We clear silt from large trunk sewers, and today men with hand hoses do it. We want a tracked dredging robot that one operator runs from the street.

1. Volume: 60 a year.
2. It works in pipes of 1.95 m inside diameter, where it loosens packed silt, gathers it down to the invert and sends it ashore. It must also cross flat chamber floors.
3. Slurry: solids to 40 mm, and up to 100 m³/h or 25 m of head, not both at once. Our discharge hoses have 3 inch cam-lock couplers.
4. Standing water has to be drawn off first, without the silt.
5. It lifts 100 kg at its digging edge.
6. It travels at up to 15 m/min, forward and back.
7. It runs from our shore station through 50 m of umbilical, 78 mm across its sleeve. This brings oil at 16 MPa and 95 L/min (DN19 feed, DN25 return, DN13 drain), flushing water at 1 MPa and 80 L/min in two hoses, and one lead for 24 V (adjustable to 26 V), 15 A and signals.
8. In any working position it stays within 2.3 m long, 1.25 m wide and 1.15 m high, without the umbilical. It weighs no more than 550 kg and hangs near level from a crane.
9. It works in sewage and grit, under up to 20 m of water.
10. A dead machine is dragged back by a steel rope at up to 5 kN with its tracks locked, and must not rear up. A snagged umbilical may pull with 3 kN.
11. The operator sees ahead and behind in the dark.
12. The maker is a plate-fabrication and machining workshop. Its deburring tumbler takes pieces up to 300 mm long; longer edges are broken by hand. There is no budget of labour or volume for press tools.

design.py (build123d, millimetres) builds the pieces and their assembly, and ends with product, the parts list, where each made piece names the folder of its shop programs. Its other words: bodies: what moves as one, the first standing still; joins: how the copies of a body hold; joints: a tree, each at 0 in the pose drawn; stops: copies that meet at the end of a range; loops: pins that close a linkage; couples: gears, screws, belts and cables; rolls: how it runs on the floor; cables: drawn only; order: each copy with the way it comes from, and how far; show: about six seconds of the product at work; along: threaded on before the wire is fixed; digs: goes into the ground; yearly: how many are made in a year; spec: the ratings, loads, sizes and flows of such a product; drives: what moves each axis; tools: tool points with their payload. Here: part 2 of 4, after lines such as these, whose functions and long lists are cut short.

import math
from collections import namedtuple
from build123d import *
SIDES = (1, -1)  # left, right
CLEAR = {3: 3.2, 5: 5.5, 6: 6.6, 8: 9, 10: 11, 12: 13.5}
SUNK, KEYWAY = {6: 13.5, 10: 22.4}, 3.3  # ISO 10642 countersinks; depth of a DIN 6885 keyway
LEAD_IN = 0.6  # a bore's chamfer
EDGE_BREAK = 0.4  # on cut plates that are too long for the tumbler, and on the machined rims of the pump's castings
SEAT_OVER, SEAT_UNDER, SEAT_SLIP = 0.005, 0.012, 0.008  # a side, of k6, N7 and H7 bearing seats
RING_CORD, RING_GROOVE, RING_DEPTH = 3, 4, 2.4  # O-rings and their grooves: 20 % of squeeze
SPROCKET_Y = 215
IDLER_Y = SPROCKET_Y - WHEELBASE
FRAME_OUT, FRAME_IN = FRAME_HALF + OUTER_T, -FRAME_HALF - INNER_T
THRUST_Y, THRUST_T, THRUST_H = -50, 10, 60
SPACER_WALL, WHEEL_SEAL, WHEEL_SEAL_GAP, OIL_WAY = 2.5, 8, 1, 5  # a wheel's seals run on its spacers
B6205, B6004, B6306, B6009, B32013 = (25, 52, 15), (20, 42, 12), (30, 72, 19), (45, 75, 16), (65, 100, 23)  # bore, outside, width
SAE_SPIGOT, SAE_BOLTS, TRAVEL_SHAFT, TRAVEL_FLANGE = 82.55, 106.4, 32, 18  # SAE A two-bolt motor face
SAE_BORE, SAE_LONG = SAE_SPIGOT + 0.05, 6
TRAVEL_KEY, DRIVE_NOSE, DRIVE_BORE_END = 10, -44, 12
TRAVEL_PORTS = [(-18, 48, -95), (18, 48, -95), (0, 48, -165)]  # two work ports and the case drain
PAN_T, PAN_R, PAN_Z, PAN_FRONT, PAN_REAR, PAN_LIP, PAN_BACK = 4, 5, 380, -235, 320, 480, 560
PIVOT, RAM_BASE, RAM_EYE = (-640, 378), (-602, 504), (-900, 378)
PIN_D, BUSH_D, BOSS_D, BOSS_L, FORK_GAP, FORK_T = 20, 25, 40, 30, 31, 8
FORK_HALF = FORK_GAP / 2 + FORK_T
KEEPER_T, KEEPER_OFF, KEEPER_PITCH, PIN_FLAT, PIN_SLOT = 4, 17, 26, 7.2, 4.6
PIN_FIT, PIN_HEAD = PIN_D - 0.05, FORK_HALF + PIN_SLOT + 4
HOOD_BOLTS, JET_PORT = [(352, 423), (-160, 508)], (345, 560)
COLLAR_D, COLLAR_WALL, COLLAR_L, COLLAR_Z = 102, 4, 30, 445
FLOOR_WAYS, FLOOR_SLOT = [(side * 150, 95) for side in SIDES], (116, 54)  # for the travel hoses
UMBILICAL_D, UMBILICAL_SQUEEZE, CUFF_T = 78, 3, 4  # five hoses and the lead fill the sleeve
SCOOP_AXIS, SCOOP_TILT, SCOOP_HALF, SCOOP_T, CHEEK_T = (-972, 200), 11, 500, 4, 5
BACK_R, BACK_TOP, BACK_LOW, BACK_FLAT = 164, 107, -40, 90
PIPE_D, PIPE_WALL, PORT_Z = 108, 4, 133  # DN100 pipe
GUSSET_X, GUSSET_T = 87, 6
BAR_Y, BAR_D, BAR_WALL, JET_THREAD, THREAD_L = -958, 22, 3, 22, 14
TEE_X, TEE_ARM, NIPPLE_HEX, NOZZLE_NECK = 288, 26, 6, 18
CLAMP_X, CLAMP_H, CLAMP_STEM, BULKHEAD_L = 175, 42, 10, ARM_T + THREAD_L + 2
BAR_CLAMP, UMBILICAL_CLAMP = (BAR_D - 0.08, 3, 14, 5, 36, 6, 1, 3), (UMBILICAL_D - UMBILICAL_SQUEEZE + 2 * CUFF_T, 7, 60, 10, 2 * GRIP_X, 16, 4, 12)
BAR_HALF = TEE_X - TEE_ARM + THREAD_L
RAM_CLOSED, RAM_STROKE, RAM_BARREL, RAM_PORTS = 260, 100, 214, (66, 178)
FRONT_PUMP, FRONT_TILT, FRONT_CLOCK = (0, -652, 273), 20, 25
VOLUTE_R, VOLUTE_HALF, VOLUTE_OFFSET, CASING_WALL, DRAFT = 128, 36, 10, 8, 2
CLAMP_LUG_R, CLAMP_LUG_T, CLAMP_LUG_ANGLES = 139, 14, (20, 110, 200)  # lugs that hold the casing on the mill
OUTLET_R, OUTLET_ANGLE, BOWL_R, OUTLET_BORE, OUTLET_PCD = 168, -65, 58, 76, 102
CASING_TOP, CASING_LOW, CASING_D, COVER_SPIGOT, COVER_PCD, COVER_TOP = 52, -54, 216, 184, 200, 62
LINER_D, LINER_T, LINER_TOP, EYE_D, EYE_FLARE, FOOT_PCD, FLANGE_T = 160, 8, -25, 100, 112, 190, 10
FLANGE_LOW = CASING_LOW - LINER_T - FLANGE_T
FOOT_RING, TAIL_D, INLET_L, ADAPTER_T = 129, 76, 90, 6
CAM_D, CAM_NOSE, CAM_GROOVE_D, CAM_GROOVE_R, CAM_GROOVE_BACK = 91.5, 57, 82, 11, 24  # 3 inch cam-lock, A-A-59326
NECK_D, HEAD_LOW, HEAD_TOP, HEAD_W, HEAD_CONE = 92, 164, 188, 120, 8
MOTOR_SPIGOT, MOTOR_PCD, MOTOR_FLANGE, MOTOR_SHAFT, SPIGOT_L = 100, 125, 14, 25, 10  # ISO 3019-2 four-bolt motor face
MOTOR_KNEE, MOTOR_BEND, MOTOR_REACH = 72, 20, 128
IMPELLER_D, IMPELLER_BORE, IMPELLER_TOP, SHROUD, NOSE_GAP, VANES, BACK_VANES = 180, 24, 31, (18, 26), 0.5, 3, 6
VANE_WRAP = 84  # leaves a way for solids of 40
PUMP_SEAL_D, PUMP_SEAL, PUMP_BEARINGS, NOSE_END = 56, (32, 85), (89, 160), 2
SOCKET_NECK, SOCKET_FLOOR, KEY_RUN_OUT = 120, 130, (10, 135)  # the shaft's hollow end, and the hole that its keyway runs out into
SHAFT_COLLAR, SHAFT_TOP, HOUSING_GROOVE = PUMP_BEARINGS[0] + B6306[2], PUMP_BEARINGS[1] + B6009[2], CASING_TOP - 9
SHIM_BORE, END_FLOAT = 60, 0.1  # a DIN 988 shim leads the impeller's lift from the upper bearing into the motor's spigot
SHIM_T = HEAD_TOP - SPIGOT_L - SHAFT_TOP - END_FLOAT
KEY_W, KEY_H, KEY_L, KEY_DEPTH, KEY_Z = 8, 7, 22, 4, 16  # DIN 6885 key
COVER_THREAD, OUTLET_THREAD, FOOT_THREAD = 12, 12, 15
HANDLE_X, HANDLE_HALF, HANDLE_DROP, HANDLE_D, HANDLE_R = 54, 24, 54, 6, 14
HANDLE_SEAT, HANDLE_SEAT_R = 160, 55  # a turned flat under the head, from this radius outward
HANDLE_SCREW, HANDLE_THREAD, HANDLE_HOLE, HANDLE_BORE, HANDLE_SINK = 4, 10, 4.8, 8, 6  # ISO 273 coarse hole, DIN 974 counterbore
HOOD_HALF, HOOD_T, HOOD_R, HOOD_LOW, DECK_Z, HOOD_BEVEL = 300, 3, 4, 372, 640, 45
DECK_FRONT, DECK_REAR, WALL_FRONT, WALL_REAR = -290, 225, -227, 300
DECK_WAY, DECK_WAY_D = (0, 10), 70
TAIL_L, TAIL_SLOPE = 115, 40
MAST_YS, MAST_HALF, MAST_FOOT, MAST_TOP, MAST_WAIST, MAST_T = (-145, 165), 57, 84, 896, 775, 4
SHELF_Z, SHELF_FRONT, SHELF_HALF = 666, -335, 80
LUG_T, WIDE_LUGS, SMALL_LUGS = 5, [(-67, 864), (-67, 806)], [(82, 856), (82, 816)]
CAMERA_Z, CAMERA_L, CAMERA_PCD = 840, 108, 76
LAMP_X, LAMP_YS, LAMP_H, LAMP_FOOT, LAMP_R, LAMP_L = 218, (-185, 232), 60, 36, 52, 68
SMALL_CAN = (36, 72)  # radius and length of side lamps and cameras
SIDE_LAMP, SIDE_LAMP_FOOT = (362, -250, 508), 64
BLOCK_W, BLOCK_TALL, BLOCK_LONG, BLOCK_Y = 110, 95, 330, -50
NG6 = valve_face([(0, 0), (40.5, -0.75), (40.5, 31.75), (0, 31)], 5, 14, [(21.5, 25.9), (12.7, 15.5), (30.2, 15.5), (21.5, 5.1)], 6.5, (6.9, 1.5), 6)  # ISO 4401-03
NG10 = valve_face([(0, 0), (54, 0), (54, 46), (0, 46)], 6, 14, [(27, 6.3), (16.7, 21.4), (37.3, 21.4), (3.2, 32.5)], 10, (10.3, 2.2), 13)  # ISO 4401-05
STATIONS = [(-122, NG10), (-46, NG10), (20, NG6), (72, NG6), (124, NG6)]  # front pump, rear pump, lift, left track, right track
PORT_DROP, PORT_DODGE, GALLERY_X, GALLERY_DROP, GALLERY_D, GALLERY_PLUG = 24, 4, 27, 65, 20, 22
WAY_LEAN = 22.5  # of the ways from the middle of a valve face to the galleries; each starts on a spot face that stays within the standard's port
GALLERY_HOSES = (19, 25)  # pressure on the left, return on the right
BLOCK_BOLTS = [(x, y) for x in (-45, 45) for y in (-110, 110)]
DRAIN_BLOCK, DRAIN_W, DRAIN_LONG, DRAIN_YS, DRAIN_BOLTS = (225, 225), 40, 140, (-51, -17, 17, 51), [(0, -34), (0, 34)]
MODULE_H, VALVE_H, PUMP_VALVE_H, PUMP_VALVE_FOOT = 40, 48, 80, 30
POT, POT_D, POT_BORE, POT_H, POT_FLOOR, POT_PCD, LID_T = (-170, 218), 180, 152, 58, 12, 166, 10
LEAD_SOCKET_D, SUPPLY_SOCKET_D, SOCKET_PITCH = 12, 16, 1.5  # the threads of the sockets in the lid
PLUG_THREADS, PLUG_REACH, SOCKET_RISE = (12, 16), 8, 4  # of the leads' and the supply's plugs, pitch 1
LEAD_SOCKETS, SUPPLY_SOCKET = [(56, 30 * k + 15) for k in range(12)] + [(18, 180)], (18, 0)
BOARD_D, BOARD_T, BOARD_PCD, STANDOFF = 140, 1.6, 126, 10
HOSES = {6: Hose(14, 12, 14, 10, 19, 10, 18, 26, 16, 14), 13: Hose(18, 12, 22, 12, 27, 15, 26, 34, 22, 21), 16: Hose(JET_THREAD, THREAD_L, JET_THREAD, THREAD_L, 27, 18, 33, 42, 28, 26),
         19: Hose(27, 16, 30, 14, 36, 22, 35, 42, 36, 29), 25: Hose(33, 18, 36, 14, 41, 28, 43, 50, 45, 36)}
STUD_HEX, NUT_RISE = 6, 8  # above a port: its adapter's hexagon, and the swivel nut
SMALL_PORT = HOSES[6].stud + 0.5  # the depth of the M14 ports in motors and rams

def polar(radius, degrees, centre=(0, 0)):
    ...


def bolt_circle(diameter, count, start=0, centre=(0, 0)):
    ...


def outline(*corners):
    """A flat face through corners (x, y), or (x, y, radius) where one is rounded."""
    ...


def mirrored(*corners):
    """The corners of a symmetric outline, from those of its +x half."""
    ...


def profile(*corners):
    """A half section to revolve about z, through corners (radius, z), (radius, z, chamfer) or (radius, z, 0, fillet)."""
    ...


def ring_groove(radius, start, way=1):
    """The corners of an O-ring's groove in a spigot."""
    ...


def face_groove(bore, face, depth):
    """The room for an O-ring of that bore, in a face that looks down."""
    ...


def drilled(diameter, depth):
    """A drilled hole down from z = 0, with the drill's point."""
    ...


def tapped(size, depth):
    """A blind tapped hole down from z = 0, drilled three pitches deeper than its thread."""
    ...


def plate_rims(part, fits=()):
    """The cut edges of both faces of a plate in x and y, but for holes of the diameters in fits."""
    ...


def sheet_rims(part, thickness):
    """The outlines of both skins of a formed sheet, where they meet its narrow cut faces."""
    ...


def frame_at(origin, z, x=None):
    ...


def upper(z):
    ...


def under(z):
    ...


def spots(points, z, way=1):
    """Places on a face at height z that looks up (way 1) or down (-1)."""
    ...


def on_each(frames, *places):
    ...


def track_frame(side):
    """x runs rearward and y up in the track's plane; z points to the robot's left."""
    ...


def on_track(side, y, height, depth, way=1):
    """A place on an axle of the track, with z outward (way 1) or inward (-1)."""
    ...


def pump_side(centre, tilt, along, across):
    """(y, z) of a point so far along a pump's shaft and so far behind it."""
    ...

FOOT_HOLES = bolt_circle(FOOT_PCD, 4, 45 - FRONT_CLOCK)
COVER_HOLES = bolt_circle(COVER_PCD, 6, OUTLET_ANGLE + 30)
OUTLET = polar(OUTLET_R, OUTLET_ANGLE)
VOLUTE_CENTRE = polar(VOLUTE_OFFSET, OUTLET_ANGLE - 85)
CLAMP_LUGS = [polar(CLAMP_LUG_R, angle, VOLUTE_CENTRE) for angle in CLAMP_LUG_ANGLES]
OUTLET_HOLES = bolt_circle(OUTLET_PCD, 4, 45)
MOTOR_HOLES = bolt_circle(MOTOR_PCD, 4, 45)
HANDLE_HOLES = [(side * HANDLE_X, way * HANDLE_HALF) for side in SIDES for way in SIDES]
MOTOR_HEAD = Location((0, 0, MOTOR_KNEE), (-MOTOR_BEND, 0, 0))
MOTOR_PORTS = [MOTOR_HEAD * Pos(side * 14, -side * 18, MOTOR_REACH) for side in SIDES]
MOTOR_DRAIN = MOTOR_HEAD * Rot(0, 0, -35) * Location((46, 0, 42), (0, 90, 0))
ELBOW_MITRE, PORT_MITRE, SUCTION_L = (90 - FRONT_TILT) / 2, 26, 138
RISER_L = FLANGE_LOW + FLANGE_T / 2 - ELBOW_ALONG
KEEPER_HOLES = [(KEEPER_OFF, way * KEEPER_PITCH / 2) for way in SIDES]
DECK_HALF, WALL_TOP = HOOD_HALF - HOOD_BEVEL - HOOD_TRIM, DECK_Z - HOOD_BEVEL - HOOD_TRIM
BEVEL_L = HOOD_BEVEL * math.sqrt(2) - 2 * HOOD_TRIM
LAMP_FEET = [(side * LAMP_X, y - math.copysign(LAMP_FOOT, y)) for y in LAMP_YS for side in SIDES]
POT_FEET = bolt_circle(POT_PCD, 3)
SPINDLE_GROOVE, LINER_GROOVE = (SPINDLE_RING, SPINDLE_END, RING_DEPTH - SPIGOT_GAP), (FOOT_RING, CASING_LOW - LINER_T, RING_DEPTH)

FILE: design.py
def make_pump_gusset():
    """Stands between the scoop's back and the pump's flange"""
    seat = [pump_side(FRONT_PUMP, FRONT_TILT, FLANGE_LOW, across) for across in (-62, 50)]
    with BuildPart() as part:
        with BuildSketch():
            add(outline(polar(BACK_R - 20, 14, SCOOP_AXIS), *seat, polar(BACK_R - 20, -24, SCOOP_AXIS)))
            with Locations(SCOOP_AXIS):
                Circle(BACK_R, mode=Mode.SUBTRACT)
        extrude(amount=GUSSET_T / 2, both=True)
    return part.part


def mitred_pipe(length, start, end):
    """DN100 pipe along z, sawn at both ends; a mitre lengthens its +x side at the end and shortens it at the start."""
    with BuildPart() as part:
        with BuildSketch(Plane.XY.offset(-PIPE_D)):
            Circle(PIPE_D / 2)
            Circle(PIPE_D / 2 - PIPE_WALL, mode=Mode.SUBTRACT)
        extrude(amount=length + 2 * PIPE_D)
        split(bisect_by=Plane(Location((0, 0, 0), (0, -start, 0))), keep=Keep.TOP)
        split(bisect_by=Plane(Location((0, 0, length), (0, -end, 0))), keep=Keep.BOTTOM)
    return part.part


def make_suction_pipe():
    return mitred_pipe(SUCTION_L, ELBOW_MITRE, -PORT_MITRE)


def make_suction_riser():
    return mitred_pipe(RISER_L, ELBOW_MITRE, 0)


def make_spray_pipe():
    with BuildPart() as part:
        with BuildSketch():
            Circle(BAR_D / 2)
            Circle(BAR_D / 2 - BAR_WALL, mode=Mode.SUBTRACT)
        extrude(amount=BAR_HALF, both=True)
    return part.part


def make_pivot_pin():
    """The keeper in its slot stops it sliding and turning; grease comes through its middle."""
    r = PIN_FIT / 2
    with BuildPart() as part:
        revolve(profile((0, -FORK_HALF - 2), (r, -FORK_HALF - 2, 1), (r, PIN_HEAD, 0.8), (0, PIN_HEAD)), Axis.Z)
        with Locations((PIN_FLAT, 0, FORK_HALF)):
            Box(r, PIN_D, PIN_SLOT, align=(Align.MIN, Align.CENTER, Align.MIN), mode=Mode.SUBTRACT)
        with Locations(upper(PIN_HEAD)):
            add(tapped(6, 8), mode=Mode.SUBTRACT)
            add(drilled(4, PIN_HEAD + 2), mode=Mode.SUBTRACT)
        with Locations(Location((r, 0, 0), (0, 90, 0))):
            add(drilled(3, r), mode=Mode.SUBTRACT)
    return part.part


def make_keeper():
    with BuildPart() as part:
        with BuildSketch():
            with Locations((KEEPER_OFF, 0)):
                RectangleRounded(19, KEEPER_PITCH + 16, 3)
            with Locations(*KEEPER_HOLES):
                Circle(CLEAR[6] / 2, mode=Mode.SUBTRACT)
        extrude(amount=KEEPER_T / 2, both=True)
    return part.part


# Slurry pumps


def volute(inset):
    """The casing's swept body, throat and outlet bowl: its outside, or with inset the room in it."""
    r, half, bowl = VOLUTE_R - inset, VOLUTE_HALF - inset, BOWL_R - inset
    start = Vector(*polar(92, OUTLET_ANGLE - 57))
    throat = Vector(*OUTLET) - start
    with BuildPart() as part:
        with BuildSketch(Plane.XZ):
            add(outline((0, -half), (r, -half, half - 1), (r + 0.3, 0), (r, half, half - 1), (0, half)))
        body = revolve(axis=Axis.Z, mode=Mode.PRIVATE)
        with Locations(VOLUTE_CENTRE):
            add(body)
        with Locations(Plane(start, z_dir=throat)):
            Cone(VOLUTE_HALF - 6 - inset, VOLUTE_HALF + 7 - inset, throat.length, align=(Align.CENTER, Align.CENTER, Align.MIN))
        with BuildSketch(Plane.XZ):
            with BuildLine():
                RadiusArc((0, 6 - bowl), (bowl, 0), -bowl - 1)
                if inset:
                    Polyline((bowl, 0), (OUTLET_BORE / 2 - 3, 26), (0, 26), (0, 6 - bowl))
                else:
                    Polyline((bowl, 0), (bowl - 1.2, CASING_TOP), (0, CASING_TOP), (0, 6 - bowl))
            make_face()
        body = revolve(axis=Axis.Z, mode=Mode.PRIVATE)
        with Locations(Location(OUTLET, OUTLET_ANGLE)):
            add(body)
    return part.part


def casing_blank():
    """The casing's outside as cast, with both bosses and the web to the outlet."""
    body, lean = volute(0), math.tan(math.radians(DRAFT))
    with BuildPart() as part:
        add(body)
        r = CASING_D / 2
        revolve(profile((0, CASING_LOW), (r, CASING_LOW), (r - CASING_LOW * lean, 0), (r, CASING_TOP), (0, CASING_TOP)), Axis.Z)
        with BuildSketch(Plane(Location((0, 0, 10), (0, 0, OUTLET_ANGLE)))):
            with Locations((r + 5, 0)):
                Rectangle(50, 56)
        extrude(amount=CASING_TOP - 10, taper=DRAFT)
        for spot, angle in zip(CLAMP_LUGS, CLAMP_LUG_ANGLES):
            with BuildSketch():
                with Locations(Location(spot, angle) * Pos(-8, 0)):
                    SlotCenterToCenter(16, 20)
            extrude(amount=CLAMP_LUG_T / 2, both=True, taper=DRAFT)
    return part.part


def make_casing():
    """The volute, open above for the bearing housing and below for the liner."""
    blank, room = casing_blank(), volute(CASING_WALL)
    with BuildPart() as part:
        add(blank)
        chamfer([edge for face in part.faces().filter_by(Plane.XY) if not CASING_LOW + 1 < face.center().Z < CASING_TOP - 1 for edge in face.outer_wire().edges()], EDGE_BREAK)
        add(room, mode=Mode.SUBTRACT)
        revolve(profile((0, CASING_LOW), (LINER_D / 2 + 1, CASING_LOW), (LINER_D / 2, CASING_LOW + 1), (LINER_D / 2, 0), (COVER_SPIGOT / 2, 0), (COVER_SPIGOT / 2, CASING_TOP - 1),
                        (COVER_SPIGOT / 2 + 1, CASING_TOP), (0, CASING_TOP)), Axis.Z, mode=Mode.SUBTRACT)
        with Locations((*OUTLET, CASING_TOP)):
            CounterSinkHole(OUTLET_BORE / 2, OUTLET_BORE / 2 + 1, CASING_TOP - 10, 90)
            with Locations(*OUTLET_HOLES):
                add(tapped(5, OUTLET_THREAD), mode=Mode.SUBTRACT)
        with Locations(*spots(CLAMP_LUGS, CLAMP_LUG_T / 2)):
            Hole(CLEAR[6] / 2, CLAMP_LUG_T)
        with Locations(*spots(COVER_HOLES, CASING_TOP)):
            add(tapped(8, COVER_THREAD), mode=Mode.SUBTRACT)
        with Locations(*spots(FOOT_HOLES, CASING_LOW, -1)):
            add(tapped(10, FOOT_THREAD), mode=Mode.SUBTRACT)
    return part.part


def housing_blank():
    """The bearing housing's outside: cover, neck and square motor head."""
    r, spigot, neck, low = CASING_D / 2, COVER_SPIGOT / 2, NECK_D / 2, PUMP_SEAL[0]
    under_head = HEAD_LOW - HEAD_CONE
    with BuildPart() as part:
        revolve(profile((0, low), (spigot, low), (spigot, CASING_TOP), (r, CASING_TOP), (r, COVER_TOP), (88, COVER_TOP), (82, COVER_TOP + 9), (neck + 8, COVER_TOP + 13),
                        (neck, COVER_TOP + 21), (neck, under_head - 8), (neck + 6, under_head), (0, under_head)), Axis.Z)
        with BuildSketch(Plane.XY.offset(under_head)):
            RectangleRounded(HEAD_W, HEAD_W, 12)
        head = extrude(amount=HEAD_TOP - under_head, mode=Mode.PRIVATE)
        add(head & revolve(profile((0, under_head), (neck + 6, under_head), (84, HEAD_LOW), (84, HEAD_TOP), (0, HEAD_TOP)), Axis.Z, mode=Mode.PRIVATE))
    return part.part


def make_bearing_housing():
    """Closes the casing and holds seal, bearings and the motor's ISO 3019-2 spigot."""
    blank, spigot, (low, high) = housing_blank(), COVER_SPIGOT / 2 - 0.05, PUMP_SEAL
    lower_seat, seat = (bearing[1] / 2 + SEAT_SLIP for bearing in (B6306, B6009))
    pilot, floor, ring_seat = MOTOR_SPIGOT / 2, HEAD_TOP - SPIGOT_L - 0.5, MOTOR_SPIGOT / 2 + RING_GROOVE
    with BuildPart() as part:
        add(blank)
        chamfer([edge for edge in part.edges().filter_by(GeomType.CIRCLE) if abs(edge.radius - CASING_D / 2) < 0.01], EDGE_BREAK)
        chamfer(part.faces().sort_by(Axis.Z)[-1].edges(), EDGE_BREAK)
        revolve(profile((spigot - 1, low), (spigot, low + 1), *ring_groove(spigot, HOUSING_GROOVE), (spigot, CASING_TOP), (spigot + 2, CASING_TOP), (spigot + 2, low)), Axis.Z, mode=Mode.SUBTRACT)
        revolve(profile((0, low), (PUMP_SEAL_D / 2 + 1, low), (PUMP_SEAL_D / 2, low + 1), (PUMP_SEAL_D / 2, high), (25, high), (25, PUMP_BEARINGS[0]), (lower_seat, PUMP_BEARINGS[0]),
                        (lower_seat, SHAFT_COLLAR + 2), (seat, SHAFT_COLLAR + 5), (seat, floor - 1), (seat + 1, floor), (pilot, floor), (pilot, HEAD_TOP - RING_DEPTH, 0.4), (ring_seat, HEAD_TOP - RING_DEPTH),
                        (ring_seat, HEAD_TOP), (0, HEAD_TOP)), Axis.Z, mode=Mode.SUBTRACT)
        with Locations(*spots(COVER_HOLES, COVER_TOP)):
            Hole(CLEAR[8] / 2, COVER_TOP - CASING_TOP)
        with Locations(*spots(MOTOR_HOLES, HEAD_TOP)):
            add(tapped(10, 15), mode=Mode.SUBTRACT)
        revolve(profile((HANDLE_SEAT_R, HEAD_LOW - HEAD_CONE), (HEAD_W, HEAD_LOW - HEAD_CONE), (HEAD_W, HANDLE_SEAT), (HANDLE_SEAT_R, HANDLE_SEAT)), Axis.Z, mode=Mode.SUBTRACT)
        with Locations(*spots(HANDLE_HOLES, HEAD_TOP)):
            CounterBoreHole(HANDLE_HOLE / 2, HANDLE_BORE / 2, HANDLE_SINK, HEAD_TOP - HANDLE_SEAT)
    return part.part


def vane_section(half):
    """A backward-curved vane, so thick to each side of its line."""
    with BuildSketch() as sketch:
        with BuildLine() as line:
            ThreePointArc(polar(36, 0), polar(62, -0.54 * VANE_WRAP), polar(IMPELLER_D / 2 - 10, -VANE_WRAP))
        SlotArc(line.edge(), 2 * half)
    return sketch.face()


def impeller_blank(stock=0):
    """Shroud, hub, vanes, and back vanes that ease the thrust and throw grit off the seal; with stock, as it is cast."""
    tip, lean = LINER_TOP + NOSE_GAP, math.tan(math.radians(DRAFT))
    vane = Solid.make_loft([Pos(0, 0, z) * vane_section(4.5 + (z - tip) * lean).outer_wire() for z in (tip - stock, SHROUD[0] + 1)], True)
    r, top = IMPELLER_D / 2 + stock, IMPELLER_TOP + stock
    with BuildPart() as part:
        revolve(profile((0, -stock), (19, -stock), (21, SHROUD[0] - 4), (25, SHROUD[0]), (r - stock / 8, SHROUD[0]), (r, SHROUD[1]), (23, SHROUD[1]), (23 - (top - SHROUD[1]) * lean, top), (0, top)), Axis.Z)
        with PolarLocations(0, VANES):
            add(vane)
        fillet([edge for face in part.faces().filter_by(Plane.XY) if abs(face.center().Z - SHROUD[0]) < 0.01 for edge in face.edges() if 27 < math.hypot(*tuple(edge @ 0.5)[:2]) < r - 2], 3)
        with BuildSketch(Plane.XY.offset(SHROUD[1])):
            with PolarLocations(IMPELLER_D / 4 + 14, BACK_VANES):
                SlotOverall(IMPELLER_D / 2 - 34, 8)
        extrude(amount=top - SHROUD[1], taper=DRAFT)
    return part.part


def make_impeller():
    """Semi-open, keyed to the shaft"""
    blank = impeller_blank()
    with BuildPart() as part:
        add(blank)
        with BuildSketch():
            Rectangle(IMPELLER_BORE / 2 + KEYWAY, KEY_W, align=(Align.MIN, Align.CENTER))
        extrude(amount=IMPELLER_TOP, mode=Mode.SUBTRACT)
        with Locations(upper(IMPELLER_TOP)):
            CounterSinkHole(IMPELLER_BORE / 2, IMPELLER_BORE / 2 + LEAD_IN, IMPELLER_TOP, 90)
    return part.part


def make_liner():
    """The wearing face under the vanes, with the pump's eye, which widens round the impeller's nut"""
    spigot, low = LINER_D / 2 - 0.05, CASING_LOW - LINER_T
    with BuildPart() as part:
        revolve(profile((EYE_D / 2, low, 0.5), (CASING_D / 2, low, 0.5), (CASING_D / 2, CASING_LOW, 0.5), (spigot, CASING_LOW), *ring_groove(spigot, CASING_LOW + 8),
                        (spigot, LINER_TOP, 1), (EYE_FLARE / 2, LINER_TOP, 4), (EYE_FLARE / 2, LINER_TOP - 14), (EYE_D / 2, CASING_LOW)), Axis.Z)
        add(face_groove(*LINER_GROOVE), mode=Mode.SUBTRACT)
        with Locations(*spots(FOOT_HOLES, CASING_LOW)):
            Hole(CLEAR[10] / 2, LINER_T)
    return part.part


KEY_FLOOR, SOCKET_BORE = IMPELLER_BORE / 2 - KEY_DEPTH, MOTOR_SHAFT + 0.05
SHAFT_SEATS = (IMPELLER_BORE - 0.03, B6306[0] + 2 * SEAT_OVER, B6009[0] + 2 * SEAT_OVER)  # for the impeller and both bearings


def make_pump_shaft():
    """Stepped for nut, impeller, seal and bearings; the motor's keyed shaft plugs into its end, inside the upper bearing"""
    nose, seat, tail = (d / 2 for d in SHAFT_SEATS)
    bore, (run_out, key_end) = SOCKET_BORE / 2, KEY_RUN_OUT
    with BuildPart() as part:
        revolve(profile((0, -24), (8, -24, 1.5), (8, -2), (6.5, -2), (6.5, NOSE_END), (nose, NOSE_END, 0.5), (nose, IMPELLER_TOP), (seat, IMPELLER_TOP, 0.8), (seat, SHAFT_COLLAR), (19, SHAFT_COLLAR),
                        (19, SOCKET_NECK), (tail + 3, SOCKET_NECK + 6), (tail + 3, PUMP_BEARINGS[1]), (tail, PUMP_BEARINGS[1]), (tail, SHAFT_TOP, 0.8), (bore, SHAFT_TOP, 0.8), (bore, SOCKET_FLOOR),
                        (0, SOCKET_FLOOR)), Axis.Z)
        with BuildSketch(Plane.YZ.offset(KEY_FLOOR)):
            with Locations((0, KEY_Z)):
                SlotOverall(KEY_L, KEY_W, rotation=90)
        extrude(amount=KEY_H, mode=Mode.SUBTRACT)
        with BuildSketch(Plane.XY.offset(key_end)):
            Rectangle(MOTOR_SHAFT / 2 + KEYWAY, KEY_W, align=(Align.MIN, Align.CENTER))
        extrude(amount=SHAFT_TOP - key_end, mode=Mode.SUBTRACT)
        with Locations(Location((tail + 3, 0, key_end), (0, 90, 0))):
            add(drilled(run_out, tail + 3 - bore + 2), mode=Mode.SUBTRACT)
    return part.part


def adapter_blank():
    """The outlet adapter without its cams' groove."""
    spigot, r, top = OUTLET_BORE / 2 - 0.05, CAM_D / 2, ADAPTER_T + CAM_NOSE
    with BuildPart() as part:
        revolve(profile((32, -12, 1), (spigot, -12, 1), *ring_groove(spigot, -8), (spigot, 0), (56.5, 0, 0.5), (56.5, ADAPTER_T, 0.5), (r, ADAPTER_T), (r, top, 1.5), (36, top, 1), (36, 14), (32, 4)), Axis.Z)
    return part.part


def make_outlet_adapter():
    """3 inch cam-lock adapter with 52 of clear nose above its screws, flanged in place of a pipe thread"""
    blank = adapter_blank()
    with BuildPart() as part:
        add(blank)
        with Locations(upper(ADAPTER_T + CAM_NOSE - CAM_GROOVE_BACK)):
            Torus(CAM_GROOVE_D / 2 + CAM_GROOVE_R, CAM_GROOVE_R, mode=Mode.SUBTRACT)
        with Locations(*spots(OUTLET_HOLES, ADAPTER_T)):
            Hole(CLEAR[5] / 2, ADAPTER_T)
    return part.part


def make_pump_handle():
    """A bow, drawn up against the housing's head by a screw in each end."""
    with BuildPart() as part:
        with BuildLine():
            FilletPolyline((-HANDLE_HALF, 0), (-HANDLE_HALF, -HANDLE_DROP), (HANDLE_HALF, -HANDLE_DROP), (HANDLE_HALF, 0), radius=HANDLE_R)
        with BuildSketch(Plane.XZ):
            with Locations((-HANDLE_HALF, 0)):
                Circle(HANDLE_D / 2)
        sweep()
        with Locations(*[Location((way * HANDLE_HALF, 0, 0), (-90, 0, 0)) for way in SIDES]):
            add(tapped(HANDLE_SCREW, HANDLE_THREAD), mode=Mode.SUBTRACT)
    return part.part


# Hood and mast


def make_hood():
    """One sheet: deck, two bevels and two walls."""
    fold = lambda x, z: Axis((x, 0, z), (0, 1, 0))
    reach = HOOD_R + HOOD_T
    bevel = Plane((DECK_HALF + reach * math.sqrt(0.5), 0, DECK_Z - reach + reach * math.sqrt(0.5)), x_dir=(1, 0, -1), z_dir=(1, 0, 1))
    with BuildPart() as part:
        with BuildSketch(Plane.XY.offset(DECK_Z)):
            add(outline((0, DECK_FRONT), (DECK_HALF, DECK_FRONT), (DECK_HALF, DECK_REAR), (0, DECK_REAR)))
        deck = extrude(amount=-HOOD_T)
        revolve(deck.faces().sort_by(Axis.X)[-1], fold(DECK_HALF, DECK_Z - reach), 45)
        with BuildSketch(bevel):
            add(outline((0, DECK_FRONT), (BEVEL_L, WALL_FRONT), (BEVEL_L, WALL_REAR), (0, DECK_REAR)))
        slope = extrude(amount=-HOOD_T, mode=Mode.PRIVATE)
        add(slope)
        revolve(slope.faces().sort_by(Axis.X)[-1], fold(HOOD_HALF - reach, WALL_TOP), 45)
        with BuildSketch(Plane.YZ.offset(HOOD_HALF)):
            add(outline((WALL_FRONT, WALL_TOP), (-310, 449, 10), (-283, HOOD_LOW, 6), (285, HOOD_LOW, 30), (318, 402, 10), (372, 402, 18), (372, 444, 18), (326, 444, 6),
                        (322, 545, 30), (WALL_REAR, WALL_TOP)))
            with Locations(*HOOD_BOLTS):
                Circle(CLEAR[10] / 2, mode=Mode.SUBTRACT)
        extrude(amount=-HOOD_T)
        mirror(about=Plane.YZ)
        with BuildSketch(Plane.XY.offset(DECK_Z)):
            with Locations(DECK_WAY):
                Circle(DECK_WAY_D / 2)
            with Locations(*LAMP_FEET):
                Circle(CLEAR[8] / 2)
        extrude(amount=-HOOD_T, mode=Mode.SUBTRACT)
        chamfer(sheet_rims(part, HOOD_T), EDGE_BREAK)
    return part.part


def make_hood_tail():
    with BuildPart() as part:
        with BuildSketch():
            add(outline(*mirrored((DECK_HALF, 0), (DECK_HALF, TAIL_L, 8))))
        extrude(amount=HOOD_T / 2, both=True)
        chamfer(plate_rims(part), EDGE_BREAK)
    return part.part


def make_mast_leg():
    with BuildPart() as part:
        with BuildSketch():
            add(outline(*mirrored((MAST_FOOT, DECK_Z), (MAST_FOOT - 2, SHELF_Z + 8), (MAST_HALF, MAST_WAIST), (MAST_HALF, MAST_TOP))))
            with Locations(*bolt_circle(CAMERA_PCD, 3, 90, (0, CAMERA_Z))):
                Circle(CLEAR[5] / 2, mode=Mode.SUBTRACT)
        extrude(amount=MAST_T / 2, both=True)
    return part.part


def make_mast_side():
    with BuildPart() as part:
        with BuildSketch():
            Rectangle(MAST_YS[1] - MAST_YS[0] - MAST_T, MAST_TOP - MAST_WAIST)
        extrude(amount=MAST_T / 2, both=True)
        chamfer(plate_rims(part), EDGE_BREAK)
    return part.part


def make_shelf():
    with BuildPart() as part:
        with BuildSketch():
            add(outline(*mirrored((SHELF_HALF, SHELF_FRONT, 3), (SHELF_HALF, MAST_YS[0] - MAST_T / 2))))
        extrude(amount=MAST_T / 2, both=True)
    return part.part


def make_shelf_gusset():
    back = MAST_YS[0] - MAST_T / 2
    with BuildPart() as part:
        with BuildSketch():
            add(outline((SHELF_FRONT + 4, SHELF_Z), (SHELF_FRONT + 4, SHELF_Z - 4), (-230, DECK_Z), (back, DECK_Z), (back, SHELF_Z)))
        extrude(amount=MAST_T / 2, both=True)
    return part.part


def lug(half, tip, reach, holes):
    with BuildPart() as part:
        with BuildSketch():
            add(outline(*mirrored((half, 0), (tip, reach, 6))))
            with Locations(*[(x, reach - 12) for x in holes]):
                Circle(4.5, mode=Mode.SUBTRACT)
        extrude(amount=LUG_T / 2, both=True)
    return part.part


def make_wide_lug():
    return lug(39, 28, 30, (-15, 15))


def make_small_lug():
    return lug(18, 12, 28, (0,))


def make_deck_lug():
    """An upright bracket on the deck, under the mast."""
    with BuildPart() as part:
        with BuildSketch():
            add(outline(*mirrored((24, 0), (21, 46, 8))))
            with Locations((-11, 14), (11, 14), (0, 34)):
                Circle(3.5, mode=Mode.SUBTRACT)
        extrude(amount=LUG_T / 2, both=True)
    return part.part


# Hydraulics and electrics under the hood


def work_port(y, face, side):
    """Where a station's B port (side 1) or A port (-1) leaves the block; beside a large valve's T port it dodges rearward."""
    dodge = PORT_DODGE if face is NG10 and side < 0 else 0
    return Location((side * BLOCK_W / 2, y + face.a[1] + dodge, BLOCK_TALL - PORT_DROP), (0, side * 90, 0))


def gallery_mouth(side, end):
    return Location((side * GALLERY_X, end * BLOCK_LONG / 2, BLOCK_TALL - GALLERY_DROP), (-end * 90, 0, 0))


def gallery_ways():
    """(mouth, lean, valve face) of the ways from the P and T ports to their galleries; a port that lies over its gallery is drilled straight down."""
    ports = [(x, y + dy, side * WAY_LEAN if abs(side * GALLERY_X - x) > GALLERY_D / 2 else 0, face) for y, face in STATIONS for side, (x, dy) in zip(SIDES, (face.p, face.t))]
    return [(Location((x, y, BLOCK_TALL), (0, -lean, 0)), lean, face) for x, y, lean, face in ports]


def manifold_drillings():
    """(place, size, depth, tapped) of each hole; a place's z points out of the block."""
    rows = []
    for y, face in STATIONS:
        rows += [(Pos(x, y + dy, BLOCK_TALL), face.screw, face.thread, True) for x, dy in face.bolts]
        for side, (x, dy) in zip(SIDES, (face.b, face.a)):
            mouth, hose = work_port(y, face, side), HOSES[face.hose]
            rows += [(mouth, hose.port, hose.stud + 2, True), (mouth, hose.tube - 3, BLOCK_W / 2 - abs(x), False), (Pos(x, y + dy, BLOCK_TALL), face.bore, PORT_DROP + 2, False)]
    rows += [(mouth, face.bore, GALLERY_DROP / math.cos(math.radians(lean)) - 3, False) for mouth, lean, face in gallery_ways()]
    for side, bore in zip(SIDES, GALLERY_HOSES):
        rows += [(gallery_mouth(side, 1), HOSES[bore].port, HOSES[bore].stud + 2, True), (gallery_mouth(side, -1), GALLERY_PLUG, 14, True)]
        rows += [(gallery_mouth(side, end), GALLERY_D, BLOCK_LONG / 2 + 1, False) for end in SIDES]
    return rows + [(place, 8, 15, True) for place in spots(BLOCK_BOLTS, 0, -1)]


def make_manifold():
    """Five valve stations on a pressure and a return gallery; A ports face right, B ports left. Every face that a seal bears on is milled."""
    holes = [place * (tapped if thread else drilled)(size, depth) for place, size, depth, thread in manifold_drillings()]
    with BuildPart() as part:
        Box(BLOCK_W, BLOCK_LONG, BLOCK_TALL, align=(Align.CENTER, Align.CENTER, Align.MIN))
        for mouth, lean, face in gallery_ways():
            if lean:
                with Locations(mouth):
                    Cylinder(face.spot[0] / 2, 2 * face.spot[1], mode=Mode.SUBTRACT)
        add(holes, mode=Mode.SUBTRACT)
    return part.part


def make_pot():
    """Keeps the driver board dry"""
    with BuildPart() as part:
        revolve(profile((0, 0), (POT_D / 2, 0, 1), (POT_D / 2, POT_H, 1), (POT_BORE / 2, POT_H, 1), (POT_BORE / 2, POT_FLOOR), (0, POT_FLOOR)), Axis.Z)
        with Locations(*spots(bolt_circle(POT_PCD, 6), POT_H), *spots(POT_FEET, 0, -1)):
            add(tapped(6, 14), mode=Mode.SUBTRACT)
        with Locations(*spots(bolt_circle(BOARD_PCD, 4, 45), POT_FLOOR)):
            add(tapped(3, 7), mode=Mode.SUBTRACT)
    return part.part


def make_pot_lid():
    spigot = POT_BORE / 2 - 0.05
    with BuildPart() as part:
        revolve(profile((0, 0), (spigot - 8, 0), (spigot - 8, -10, 0.5), (spigot, -10, 1), *ring_groove(spigot, -7), (spigot, 0), (POT_D / 2, 0), (POT_D / 2, LID_T, 1), (0, LID_T)), Axis.Z)
        with Locations(*spots(bolt_circle(POT_PCD, 6), LID_T)):
            Hole(CLEAR[6] / 2, LID_T)
        with Locations(*spots([polar(*socket) for socket in LEAD_SOCKETS], LID_T)):
            Hole(LEAD_SOCKET_D / 2, LID_T)
        with Locations(*spots([SUPPLY_SOCKET], LID_T)):
            Hole(SUPPLY_SOCKET_D / 2, LID_T)
    return part.part


def make_driver_board():
    with BuildPart() as part:
        with BuildSketch():
            Circle(BOARD_D / 2)
            with Locations(*bolt_circle(BOARD_PCD, 4, 45)):
                Circle(CLEAR[3] / 2, mode=Mode.SUBTRACT)
        extrude(amount=BOARD_T)
    return part.part


# Bought units

UP = (Align.CENTER, Align.CENTER, Align.MIN)
DOWN = (Align.CENTER, Align.CENTER, Align.MAX)


def make_travel_motor():
    """Orbital motor, 315 ml/r; its mounting face is z = 0"""
    with BuildPart() as part:
        with BuildSketch():
            add(outline((-84, 0, 14), (0, -62, 44), (84, 0, 14), (0, 62, 44)))
            with Locations(*bolt_circle(SAE_BOLTS, 2)):
                Circle(CLEAR[12] / 2, mode=Mode.SUBTRACT)
        extrude(amount=-TRAVEL_FLANGE)
        revolve(profile((0, SAE_LONG), (SAE_SPIGOT / 2, SAE_LONG, 0.5), (SAE_SPIGOT / 2, -40), (43, -48), (43, -120), (44, -120), (44, -182, 4), (0, -182)), Axis.Z)
        for (_, _, z), width, length in zip(TRAVEL_PORTS[1:], (66, 26), (40, 24)):
            with Locations((0, 24, z)):
                Box(width, 48, length)
        with Locations(*[Location(port, (-90, 0, 0)) for port in TRAVEL_PORTS]):
            Hole(7, SMALL_PORT)
        revolve(profile((0, SAE_LONG), (TRAVEL_SHAFT / 2 + 0.03, SAE_LONG), (TRAVEL_SHAFT / 2 + 0.03, -30), (24, -30), (24, -44), (0, -44)), Axis.Z, mode=Mode.SUBTRACT)
    return part.part


def make_travel_shaft():
    with BuildPart() as part:
        revolve(profile((0, -43.9), (23.9, -43.9), (23.9, -30.1), (TRAVEL_SHAFT / 2, -30.1), (TRAVEL_SHAFT / 2, 66, 1), (0, 66)), Axis.Z)
        with BuildSketch(Plane.YZ):
            with Locations((0, 40)):
                SlotOverall(45, TRAVEL_KEY, rotation=90)
        extrude(amount=TRAVEL_SHAFT / 2 + 3)
    return part.part

def make_pump_motor():
    """Bent-axis piston motor, 32 ml/r, with plugged side ports, a spare drain and its rating plate; its mounting face is z = 0."""
    plugs = [MOTOR_HEAD * Location((side * 48, 0, 112), (0, side * 90, 0)) for side in SIDES] + [MOTOR_HEAD * Location((0, -45, 34), (90, 0, 0))]
    with BuildPart() as part:
        with BuildSketch():
            RectangleRounded(HEAD_W - 2, HEAD_W - 2, 14)
            with Locations(*MOTOR_HOLES):
                Circle(CLEAR[10] / 2, mode=Mode.SUBTRACT)
        extrude(amount=MOTOR_FLANGE)
        revolve(profile((0, -SPIGOT_L), (MOTOR_SPIGOT / 2 - 0.02, -SPIGOT_L, 0.5), (MOTOR_SPIGOT / 2 - 0.02, 0), (44, MOTOR_FLANGE), (41, MOTOR_FLANGE + 8), (41, MOTOR_KNEE), (0, MOTOR_KNEE)), Axis.Z)
        with Locations(MOTOR_HEAD):
            Sphere(42)
            Cylinder(41.5, 88, align=UP)
            with Locations(upper(82)):
                Cylinder(48, 16, align=UP)
            with Locations((0, -39, 70)):  # the rating plate lies in a raised frame
                Box(44, 20, 34)
            with Locations((0, -49, 70)):
                Box(34, 3, 24, mode=Mode.SUBTRACT)
        with BuildSketch(Plane(MOTOR_HEAD * upper(98))):
            RectangleRounded(86, 74, 24)
        extrude(amount=MOTOR_REACH - 98)
        with Locations(*on_each([MOTOR_HEAD], *spots([(side * x, y) for side in SIDES for x, y in ((-31, -10 * side), (-12, -27 * side))], MOTOR_REACH))):  # the end cover's screws
            Hole(6.5, 4)
            with Locations(upper(-4)):
                Cylinder(5.5, 3.5, align=UP)
        with Locations(*plugs):
            Cylinder(13, 14, align=DOWN)
            Cylinder(10, 2, align=UP)
        with BuildSketch(*[Plane(plug * upper(2)) for plug in plugs]):
            RegularPolygon(4, 6, major_radius=False)
        extrude(amount=-6, mode=Mode.SUBTRACT)
        with Locations(MOTOR_DRAIN):
            Cylinder(13, 16, align=DOWN)
            Hole(7, SMALL_PORT)
        with Locations(*MOTOR_PORTS):
            Hole(9, 13)
        revolve(profile((0, -SPIGOT_L), (MOTOR_SHAFT / 2 + 0.03, -SPIGOT_L), (MOTOR_SHAFT / 2 + 0.03, 25), (22, 25), (22, 35), (0, 35)), Axis.Z, mode=Mode.SUBTRACT)
    return part.part


def make_pump_motor_shaft():
    with BuildPart() as part:
        revolve(profile((0, 34.9), (21.9, 34.9), (21.9, 25.1), (MOTOR_SHAFT / 2, 25.1), (MOTOR_SHAFT / 2, -52, 1), (0, -52)), Axis.Z)
        with BuildSketch(Plane.YZ):
            with Locations((0, -32)):
                SlotOverall(32, KEY_W, rotation=90)
        extrude(amount=MOTOR_SHAFT / 2 + 3)
    return part.part


def make_ram_barrel():
    """The base pin lies along x, the rod leaves along z, the ports face +y."""
    with BuildPart() as part:
        with BuildSketch(Plane.YZ):
            add(outline((-24, -24, 20), (24, -24, 20), (24, 46), (-24, 46)))
            Circle(PIN_D / 2, mode=Mode.SUBTRACT)
            with Locations(*[(y, x) for x, y in KEEPER_HOLES]):
                Circle(3, mode=Mode.SUBTRACT)
        extrude(amount=FORK_HALF, both=True)
        with Locations(upper(34)):
            Box(FORK_GAP, 60, 70, align=DOWN, mode=Mode.SUBTRACT)
        with Locations(*[Location((0, 38, z), (-90, 0, 0)) for z in RAM_PORTS]):
            Cylinder(12, 16, align=DOWN)
            Hole(7, SMALL_PORT)
        revolve(profile((0, 42), (25, 42, 2), (25, RAM_BARREL - 18), (29, RAM_BARREL - 18, 1), (29, RAM_BARREL, 2), (12.55, RAM_BARREL), (12.55, 75 + RAM_STROKE),
                        (20, 75 + RAM_STROKE), (20, 50), (0, 50)), Axis.Z)
    return part.part


def make_ram_rod():
    back = 50 - RAM_CLOSED
    with BuildPart() as part:
        revolve(profile((0, back), (19.95, back), (19.95, back + 25), (12.5, back + 25), (12.5, -14), (0, -14)), Axis.Z)
        with Locations(Rot(0, 90, 0)):
            Cylinder(BOSS_D / 2, BOSS_L)
            Cylinder(PIN_D / 2, BOSS_L, mode=Mode.SUBTRACT)
    return part.part


def socket_boss():
    """A unit's own keyed socket: a hexagon under z = 0, and the thread that a plug's nut goes on."""
    with BuildPart() as part:
        with BuildSketch():
            RegularPolygon(7.5, 6, major_radius=False)
        extrude(amount=-SOCKET_RISE - 3)
        Cylinder(PLUG_THREADS[0] / 2, PLUG_REACH + 1, align=UP)
    return part.part


def valve_socket(height):
    return Location((-35 - SOCKET_RISE, 0, height + 12), (0, -90, 0))


def make_small_valve():
    """NG6 directional valve with two coils, and a socket on its terminal box"""
    boss = socket_boss()
    with BuildPart() as part:
        Box(66, 46, VALVE_H, align=UP)
        with Locations(*[Location((0, 0, VALVE_H / 2), (0, side * 90, 0)) for side in SIDES]):
            Cylinder(22, 95, align=UP)
            Cylinder(13, 107, align=UP)
        with Locations(upper(VALVE_H)):
            Box(70, 20, 24, align=UP)
            with Locations(*NG6.bolts):
                Hole(CLEAR[5] / 2, VALVE_H)
        with Locations(valve_socket(VALVE_H)):
            add(boss)
    return part.part


def make_pump_valve():
    """NG10 directional valve with one coil, and a socket on its terminal box"""
    boss = socket_boss()
    with BuildPart() as part:
        Box(100, 70, PUMP_VALVE_H, align=UP)
        with Locations(Location((0, 0, PUMP_VALVE_H / 2), (0, 90, 0))):
            Cylinder(31, 130, align=UP)
            Cylinder(18, 146, align=UP)
        with Locations(upper(PUMP_VALVE_H)):
            Box(70, 28, 24, align=UP)
            with Locations(*NG10.bolts):
                CounterBoreHole(CLEAR[6] / 2, 5.5, PUMP_VALVE_H - PUMP_VALVE_FOOT, PUMP_VALVE_H)
        with Locations(valve_socket(PUMP_VALVE_H)):
            add(boss)
    return part.part


def make_sandwich_valve():
    with BuildPart() as part:
        Box(76, 46, MODULE_H, align=UP)
        with Locations(Location((0, 0, MODULE_H / 2), (0, 90, 0))):
            Cylinder(11, 104)
        with Locations(*spots(NG6.bolts, MODULE_H)):
            Hole(CLEAR[5] / 2)
        with Locations(*spots([NG6.p, NG6.a, NG6.b, NG6.t], MODULE_H)):
            Hole(3.5)
    return part.part


DRAIN_INLETS, DRAIN_OUTLET = spots([(0, y) for y in DRAIN_YS], DRAIN_W), Location((-DRAIN_W / 2, 0, DRAIN_W / 2), (0, -90, 0))


def make_drain_block():
    """Gathers the four motors' case drains into one line"""
    with BuildPart() as part:
        Box(DRAIN_W, DRAIN_LONG, DRAIN_W, align=UP)
        with Locations(Location((0, 0, DRAIN_W / 2 + 2), (90, 0, 0))):
            Cylinder(6, DRAIN_LONG - 20, mode=Mode.SUBTRACT)
        with Locations(*DRAIN_INLETS):
            Hole(7, 16)
        with Locations(DRAIN_OUTLET):
            Hole(9, 17)
        with Locations(*spots(DRAIN_BOLTS, 0, -1)):
            Hole(3, 14)
    return part.part


def lamp_can(radius, length, dome):
    """A lamp's can with a rounded back; its bezel is at z = 0, with the room for the LED plate behind it."""
    return profile((0, -12), (radius - 11, -12), (radius - 11, 0, 1), (radius, 0, 2), (radius, -14, 2), (radius - 6, -14), (radius - 6, -length, 0, dome), (0, -length))


def bezel_screws(radius):
    return spots(bolt_circle(2 * radius - 11, 6, 30), 0)


LAMP_SOCKET, SIDE_SOCKET = Location((0, -24, -LAMP_L - 1), (160, 0, 0)), under(-SMALL_CAN[1] - SOCKET_RISE)
CAMERA_SOCKET = frame_at((*polar(SMALL_CAN[0] - 6 + SOCKET_RISE, -45), -52), (1, -1, 0), (1, 1, 0))


def make_large_lamp():
    """It shines along z and stands on its yoke at -y."""
    boss = socket_boss()
    with BuildPart() as part:
        revolve(lamp_can(LAMP_R, LAMP_L, 26), Axis.Z)
        with Locations(under(-LAMP_L)):
            Cylinder(14, 2, align=UP)
        with Locations(*bezel_screws(LAMP_R)):
            Cylinder(2.5, 1.5, align=UP)
        with Locations(LAMP_SOCKET):
            add(boss)
        with BuildSketch(Plane.XY.offset(-LAMP_FOOT)):
            add(outline(*mirrored((50, 10 - LAMP_H, 16), (50, 10))))
            add(outline(*mirrored((47, 13 - LAMP_H, 13), (47, 10))), mode=Mode.SUBTRACT)
            Rectangle(106, 12)
        extrude(amount=9, both=True)
        with Locations(Location((0, -LAMP_H, -LAMP_FOOT), (90, 0, 0))):
            Cylinder(16, 13, align=DOWN)
            Hole(4, 12)
    return part.part


def make_side_lamp():
    """It shines along z; its round foot lies at -y."""
    stand, boss = SIDE_LAMP[0] - HOOD_HALF, socket_boss()
    with BuildPart() as part:
        revolve(lamp_can(*SMALL_CAN, 10), Axis.Z)
        with Locations(*bezel_screws(SMALL_CAN[0])):
            Cylinder(2, 1.5, align=UP)
        with Locations(SIDE_SOCKET):
            add(boss)
        with Locations(Location((0, -stand, -SIDE_LAMP_FOOT), (-90, 0, 0))):
            Cylinder(38, 3, align=UP)
            with Locations((0, -16)):
                Box(26, 12, stand - 20, align=UP)
            with Locations((0, HOOD_BOLTS[1][0] - SIDE_LAMP[1] - SIDE_LAMP_FOOT, 3)):
                Hole(CLEAR[10] / 2, 3)
    return part.part


def make_camera():
    """It looks along z, from a stirrup on a mounting ring."""
    boss = socket_boss()
    with BuildPart() as part:
        revolve(lamp_can(*SMALL_CAN, 6), Axis.Z)
        with Locations(*bezel_screws(SMALL_CAN[0])):
            Cylinder(2, 1.5, align=UP)
        with Locations(CAMERA_SOCKET):
            add(boss)
        with Locations(upper(-CAMERA_L)):
            Cylinder(46, 4, align=UP)
            Cylinder(30, 4, align=UP, mode=Mode.SUBTRACT)
            with GridLocations(60, 1, 2, 1):
                Box(4, 16, CAMERA_L - 56, align=UP)
        with Locations(*spots(bolt_circle(CAMERA_PCD, 3, 90), 4 - CAMERA_L)):
            Hole(CLEAR[5] / 2, 4)
    return part.part


def led_lenses(radius, leds, lens):
    with BuildPart() as part:
        with Locations(upper(-12)):
            Cylinder(radius, 3, align=UP)
            with Locations(*[polar(*led) for led in leds]):
                Cylinder(lens, 8, align=UP)
    return part.part


def led_mask(radius, leds, lens):
    with BuildPart() as part:
        with BuildSketch(Plane.XY.offset(-9)):
            Circle(radius)
            with Locations(*[polar(*led) for led in leds]):
                Circle(lens, mode=Mode.SUBTRACT)
        extrude(amount=4)
    return part.part


def hose_tip(bore, bent):
    """Where the hose leaves its end fitting, with z along the hose."""
    size = HOSES[bore]
    neck = size.reach + 10
    return Location((size.bend + 4 + size.grip, 0, neck + size.bend), (0, 90, 0)) if bent else upper(neck + 4 + size.grip)


def hose_end(bore, bent):
    """A crimped hose end, straight or 90 degrees; its swivel nut begins at z = 0."""
    size, tip = HOSES[bore], hose_tip(bore, bent)
    with BuildPart() as part:
        with BuildSketch():
            RegularPolygon(size.flats / 2, 6, major_radius=False)
        extrude(amount=size.reach + 6)
        with Locations(tip):
            Cylinder(size.ferrule / 2, size.grip, align=DOWN)
        for diameter, start, mode in ((size.tube, 0, Mode.ADD), (size.tube - 3, -1, Mode.SUBTRACT)):
            with BuildLine(Plane.XZ, mode=Mode.PRIVATE) as path:
                if bent:
                    FilletPolyline((0, start), (0, tip.position.Z), (tip.position.X, tip.position.Z), radius=size.bend)
                else:
                    Line((0, start), (0, tip.position.Z))
            with BuildSketch(Plane.XY.offset(start)):
                Circle(diameter / 2)
            sweep(path=path.wire(), mode=mode)
        Cylinder(size.nut / 2, size.reach, align=UP, mode=Mode.SUBTRACT)
    return part.part


def port_adapter(bore):
    """Its stud is screwed into a port at z = 0 first; a hose end's nut then goes on its cone."""
    size = HOSES[bore]
    return hexagon_fitting(size.flats, STUD_HEX, stud=(size.port, size.stud), cap=(size.nut, NUT_RISE - STUD_HEX + size.reach), hole=(size.tube - 3, NUT_RISE + size.reach + size.stud))


TWIN_TIPS = [Location((0, way * 11, 54)) for way in SIDES]


def make_twin_end():
    """A banjo with two hose tails: the rams are piped in parallel"""
    with BuildPart() as part:
        Cylinder(7, 11, align=DOWN)
        with BuildSketch():
            SlotOverall(42, 20, rotation=90)
        extrude(amount=26)
        with Locations(*TWIN_TIPS):
            Cylinder(9, 28, align=DOWN)
            Hole(3, 42)
        with Locations(under(-11)):
            Hole(3, 26)
        with Locations(Location((0, 0, 13), (90, 0, 0))):
            Cylinder(3, 26, mode=Mode.SUBTRACT)
    return part.part


def make_tee():
    ends = [Rot(0, angle, 0) * upper(TEE_ARM) for angle in (0, 180, 90)]
    with BuildPart() as part:
        with Locations(*ends):
            Cylinder(14, TEE_ARM, align=DOWN)
            Cylinder(16, 6, align=DOWN)
        with Locations(*ends):
            Cylinder(7.5, TEE_ARM, align=DOWN, mode=Mode.SUBTRACT)
            Cylinder(JET_THREAD / 2, THREAD_L, align=DOWN, mode=Mode.SUBTRACT)
    return part.part


def nipple(lower):
    """A hexagon about z = 0 between two studs, the lower one so long."""
    with BuildPart() as part:
        Cylinder(JET_THREAD / 2, NIPPLE_HEX / 2 + THREAD_L, align=UP)
        Cylinder(JET_THREAD / 2, NIPPLE_HEX / 2 + lower, align=DOWN)
        with BuildSketch():
            RegularPolygon(13.5, 6, major_radius=False)
        extrude(amount=NIPPLE_HEX / 2, both=True)
        Hole(7)
    return part.part


def make_fan_nozzle():
    with BuildPart() as part:
        with Locations(upper(-THREAD_L)):
            Cylinder(BAR_D / 2, THREAD_L + 28, align=UP)
        with BuildSketch(Plane.XY.offset(NOZZLE_NECK)):
            RegularPolygon(12, 6, major_radius=False)
        extrude(amount=8)
        for root, tip, mode in (((15, 15), (36, 7), Mode.ADD), ((9, 9), (31, 2), Mode.SUBTRACT)):
            for z, size in ((28, root), (58, tip)):
                with BuildSketch(Plane.XY.offset(z)):
                    Rectangle(*size)
            loft(mode=mode)
        with Locations(upper(-THREAD_L)):
            Cylinder(6, THREAD_L + 28, align=UP, mode=Mode.SUBTRACT)
    return part.part


def clamp_screws(clamp):
    """Where a clamp's screws bear on its cap."""
    *_, pitch, _, gap, ear = clamp
    return [Location((side * pitch / 2, gap / 2 + ear, 0), (-90, 0, 0)) for side in SIDES]


def clamp_half(clamp, cap, stem=0, ribs=0):
    """The cap (+y) or the tapped saddle (-y) of a clamp round z; a saddle may have a weld stem, and the bore so many ribs."""
    bore, wall, width, size, pitch, saddle_ear, gap, cap_ear = clamp
    with BuildPart() as part:
        Cylinder(bore / 2 + wall, width)
        Box(pitch + 2 * size, gap + 2 * (cap_ear if cap else saddle_ear), width)
        if stem:
            with Locations(Rot(90, 0, 0)):
                Cylinder(CLAMP_STEM / 2, stem, align=UP)
        split(bisect_by=Plane.ZX.offset(gap / 2 if cap else -gap / 2), keep=Keep.TOP if cap else Keep.BOTTOM)
        Hole(bore / 2)
        for k in range(1, ribs):
            with Locations(upper(width * (k / ribs - 0.5))):
                Cylinder(bore / 2 + 1, width / ribs / 2, mode=Mode.SUBTRACT)
        with Locations(*clamp_screws(clamp)):
            Hole((CLEAR[size] if cap else size) / 2)
    return part.part


def ring(bore, outside, low, high):
    with BuildPart() as part:
        revolve(profile((bore / 2, low, 0.5), (outside / 2, low, 0.5), (outside / 2, high, 0.5), (bore / 2, high, 0.5)), Axis.Z)
    return part.part


def parting(bearing):
    """The diameter between a ball bearing's rings."""
    return bearing[0] + 0.32 * (bearing[1] - bearing[0])


def inner_ring(bearing):
    return ring(bearing[0], parting(bearing), 0, bearing[2])


def outer_ring(bearing):
    return ring(parting(bearing) + 0.1, bearing[1], 0, bearing[2])


def pump_ring(bearing, outer):
    seat, play, width = bearing[outer] / 2, 0.05 * outer, bearing[2]
    r, low, high = parting(bearing) / 2 + play, width / 4 - play, 3 * width / 4 + play
    with BuildPart() as part:
        revolve(profile((seat, 0, 0.5), (r, 0, 0.5), (r, low), (r + 2, low), (r + 2, high), (r, high), (r, width, 0.5), (seat, width, 0.5)), Axis.Z)
    return part.part


def wheel_seal(bearing):
    """One lip keeps the oil in and two keep the water out; they and the rubber outside are drawn into their seats"""
    lip, back, outside = bearing[0] / 2 + SPACER_WALL - 0.8, bearing[0] / 2 + SPACER_WALL + 2, bearing[1] / 2 + 0.1
    lips = [corner for z in (WHEEL_SEAL - 0.5, 5, 2) for corner in ((back, z), (lip, z), (lip, z - 0.5), (back, z - 1.5))]
    with BuildPart() as part:
        revolve(profile((back, 0), (outside, 0, 0.6), (outside, WHEEL_SEAL, 0.3), (back, WHEEL_SEAL), *lips), Axis.Z)
    return part.part


def make_taper_cone():
    bore, _, width = B32013
    with BuildPart() as part:
        revolve(profile((bore / 2, 0, 1), (44, 0), (39.5, width), (bore / 2, width, 1)), Axis.Z)
    return part.part


def make_taper_cup():
    _, outside, width = B32013
    with BuildPart() as part:
        revolve(profile((44.05, 0), (outside / 2, 0, 1), (outside / 2, width, 1), (39.55, width)), Axis.Z)
    return part.part


def o_ring(bore):
    with BuildPart() as part:
        Torus((bore + RING_CORD) / 2, RING_CORD / 2)
    return part.part


def screw(kind, size, length):
    """A screw with its bearing face at z = 0: "hex" ISO 4017, "cap" ISO 4762, "button" ISO 7380, "sunk" ISO 10642."""
    r, key = size / 2, {3: 2.5, 4: 3, 5: 4, 6: 5, 8: 6, 10: 8, 12: 10}[size]
    across = {3: 5.5, 4: 7, 5: 8.5, 6: 10, 8: 13, 10: 16, 12: 18}[size]
    high = {"hex": {6: 4, 8: 5.3, 10: 6.4, 12: 7.5}.get(size), "cap": size, "button": 0.55 * size, "sunk": 0}[kind]
    heads = {"hex": [(r, 0)], "cap": [(r, 0), (across / 2, 0), (across / 2, high, size / 10)], "sunk": [(r, -0.62 * size), (1.12 * size, 0)],
             "button": [(r, 0), (0.875 * size, 0), (0.875 * size, 0.1 * size), (0.7 * size, 0.35 * size), (0.4 * size, high)]}
    with BuildPart() as part:
        revolve(profile((0, -length), (r, -length, min(0.6, 0.12 * size)), *heads[kind], (0, heads[kind][-1][1])), Axis.Z)
        with BuildSketch(Plane.XY.offset(high)):
            RegularPolygon(across / 2 if kind == "hex" else key / 2 * (1 if kind == "cap" else 0.78), 6, major_radius=False)
        extrude(amount=-high if kind == "hex" else -0.4 * size, mode=Mode.ADD if kind == "hex" else Mode.SUBTRACT)
    return part.part


def hexagon_fitting(flats, high, stud=(0, 0), hole=(0, 0), cap=(0, 0)):
    """A hexagon on z = 0, with a stud below, a round cap above and a hole from the top, each as (diameter, length)."""
    with BuildPart() as part:
        with BuildSketch():
            RegularPolygon(flats / 2, 6, major_radius=False)
        extrude(amount=high)
        if stud[0]:
            Cylinder(stud[0] / 2, stud[1], align=DOWN)
        with Locations(upper(high)):
            if cap[0]:
                Cylinder(cap[0] / 2, cap[1], align=UP)
        with Locations(upper(high + cap[1])):
            if hole[0]:
                Hole(hole[0] / 2, hole[1])
    return part.part


def port_plug(size):
    with BuildPart() as part:
        revolve(profile((0, -10), (size / 2, -10, 0.8), (size / 2, 0), (size / 2 + 2.5, 0), (size / 2 + 2.5, 3, 0.8), (0, 3)), Axis.Z)
        with BuildSketch(Plane.XY.offset(3)):
            RegularPolygon(size / 4 - 0.5, 6, major_radius=False)
        extrude(amount=-6, mode=Mode.SUBTRACT)
    return part.part


def lid_socket(mounting, size):
    """A sealed, keyed bulkhead socket; its tail plugs on the board"""
    return hexagon_fitting(mounting + 3, SOCKET_RISE, stud=(mounting, 8), cap=(size, PLUG_REACH + 1))


def plug_length(size):
    return 2.5 * size


def lead_plug(size):
    """Moulded on its lead; its nut begins 1 above the socket's hexagon."""
    r, end = size / 2, plug_length(size)
    with BuildPart() as part:
        revolve(profile((r, 1), (r + 1.5, 1, 0.4), (r + 1.5, 12, 0.4), (r + 0.5, 12), (r + 0.5, end - 10), (r - 1.5, end), (0, end), (0, PLUG_REACH + 1), (r, PLUG_REACH + 1)), Axis.Z)
    return part.part


def make_bearing_shim():
    with BuildPart() as part:
        with BuildSketch():
            Circle(B6009[1] / 2)
            Circle(SHIM_BORE / 2, mode=Mode.SUBTRACT)
        extrude(amount=SHIM_T)
    return part.part


def make_key():
    with BuildPart() as part:
        with BuildSketch():
            SlotOverall(KEY_L, KEY_W)
        extrude(amount=KEY_H)
    return part.part


def make_floor_grommet():
    length, width = FLOOR_SLOT
    with BuildPart() as part:
        for grow, low, high, mode in ((0, 0, PAN_T, Mode.ADD), (6, -2, 0, Mode.ADD), (6, PAN_T, PAN_T + 2, Mode.ADD), (-5, -2, PAN_T + 2, Mode.SUBTRACT)):
            with BuildSketch(Plane.XY.offset(low)):
                SlotOverall(length + grow, width + grow)
            extrude(amount=high - low, mode=mode)
    return part.part


def make_grommet():
    r = DECK_WAY_D / 2
    with BuildPart() as part:
        revolve(profile((r - 4, -HOOD_T - 2), (r + 3, -HOOD_T - 2), (r + 3, -HOOD_T), (r, -HOOD_T), (r, 0), (r + 3, 0), (r + 3, 2), (r - 4, 2)), Axis.Z)
    return part.part


def make_collar_grommet():
    """Keeps the umbilical's lines off the collar's steel"""
    seat = COLLAR_D / 2 - COLLAR_WALL
    with BuildPart() as part:
        revolve(profile((seat - 2, -2, 1), (seat + 3, -2), (seat + 3, 0), (seat, 0), (seat, COLLAR_L), (seat + 3, COLLAR_L), (seat + 3, COLLAR_L + 2), (seat - 2, COLLAR_L + 2, 1)), Axis.Z)
    return part.part


def make_umbilical_cuff():
    """A slit rubber liner between clamp and sleeve, drawn into both; its flanges keep it in the clamp"""
    bore, seat, half = (UMBILICAL_D - UMBILICAL_SQUEEZE) / 2, UMBILICAL_CLAMP[0] / 2 + 0.5, UMBILICAL_CLAMP[2] / 2
    with BuildPart() as part:
        revolve(profile((bore, -half - 3, 1), (seat + 3, -half - 3), (seat + 3, -half), (seat, -half), (seat, half), (seat + 3, half), (seat + 3, half + 3), (bore, half + 3, 1)), Axis.Z)
    return part.part


# Where each copy stands. Lists run left then right, or front pump then rear pump.


def across(x):
    """For a plate drawn in (y, z)."""
    return Plane.YZ.offset(x).location


def upright(y, z=0):
    """For a plate drawn in (x, z)."""
    return frame_at((0, y, z), (0, -1, 0), (1, 0, 0))


def outward(side, x, spot, angle=0):
    """z points out of the robot's side, x at an angle in the (y, z) plane."""
    return frame_at((side * x, *spot), (side, 0, 0), (0, *polar(1, angle)))


def in_tracks(*depths):
    return [track_frame(side) * upper(side * depth) for side in SIDES for depth in depths]


def on_tracks(points, *depths):
    """Places at (y, height) on both tracks; z points away from the track's middle."""
    return [on_track(side, *point, depth, 1 if depth >= 0 else -1) for side in SIDES for point in points for depth in depths]


def athwart(y):
    """For a plate across each track frame."""
    return [track_frame(side) * frame_at((y, 0, 0), (-side, 0, 0), (0, 0, side)) for side in SIDES]


HUBS, IDLERS = on_tracks([(SPROCKET_Y, 0)], 0), [(IDLER_Y, 0)]
TRAVEL_MOTORS = on_each(HUBS, upper(FRAME_IN))
TAKE_UPS = [track_frame(side) * frame_at((THRUST_Y, 0, 0), (-1, 0, 0), (0, 0, 1)) for side in SIDES]
SCOOP = Location((0, *SCOOP_AXIS), (-SCOOP_TILT, 0, 0))
RAM_ANGLE = math.degrees(math.atan2(RAM_EYE[1] - RAM_BASE[1], RAM_EYE[0] - RAM_BASE[0]))
RAM_WAY = (0, *polar(1, RAM_ANGLE))
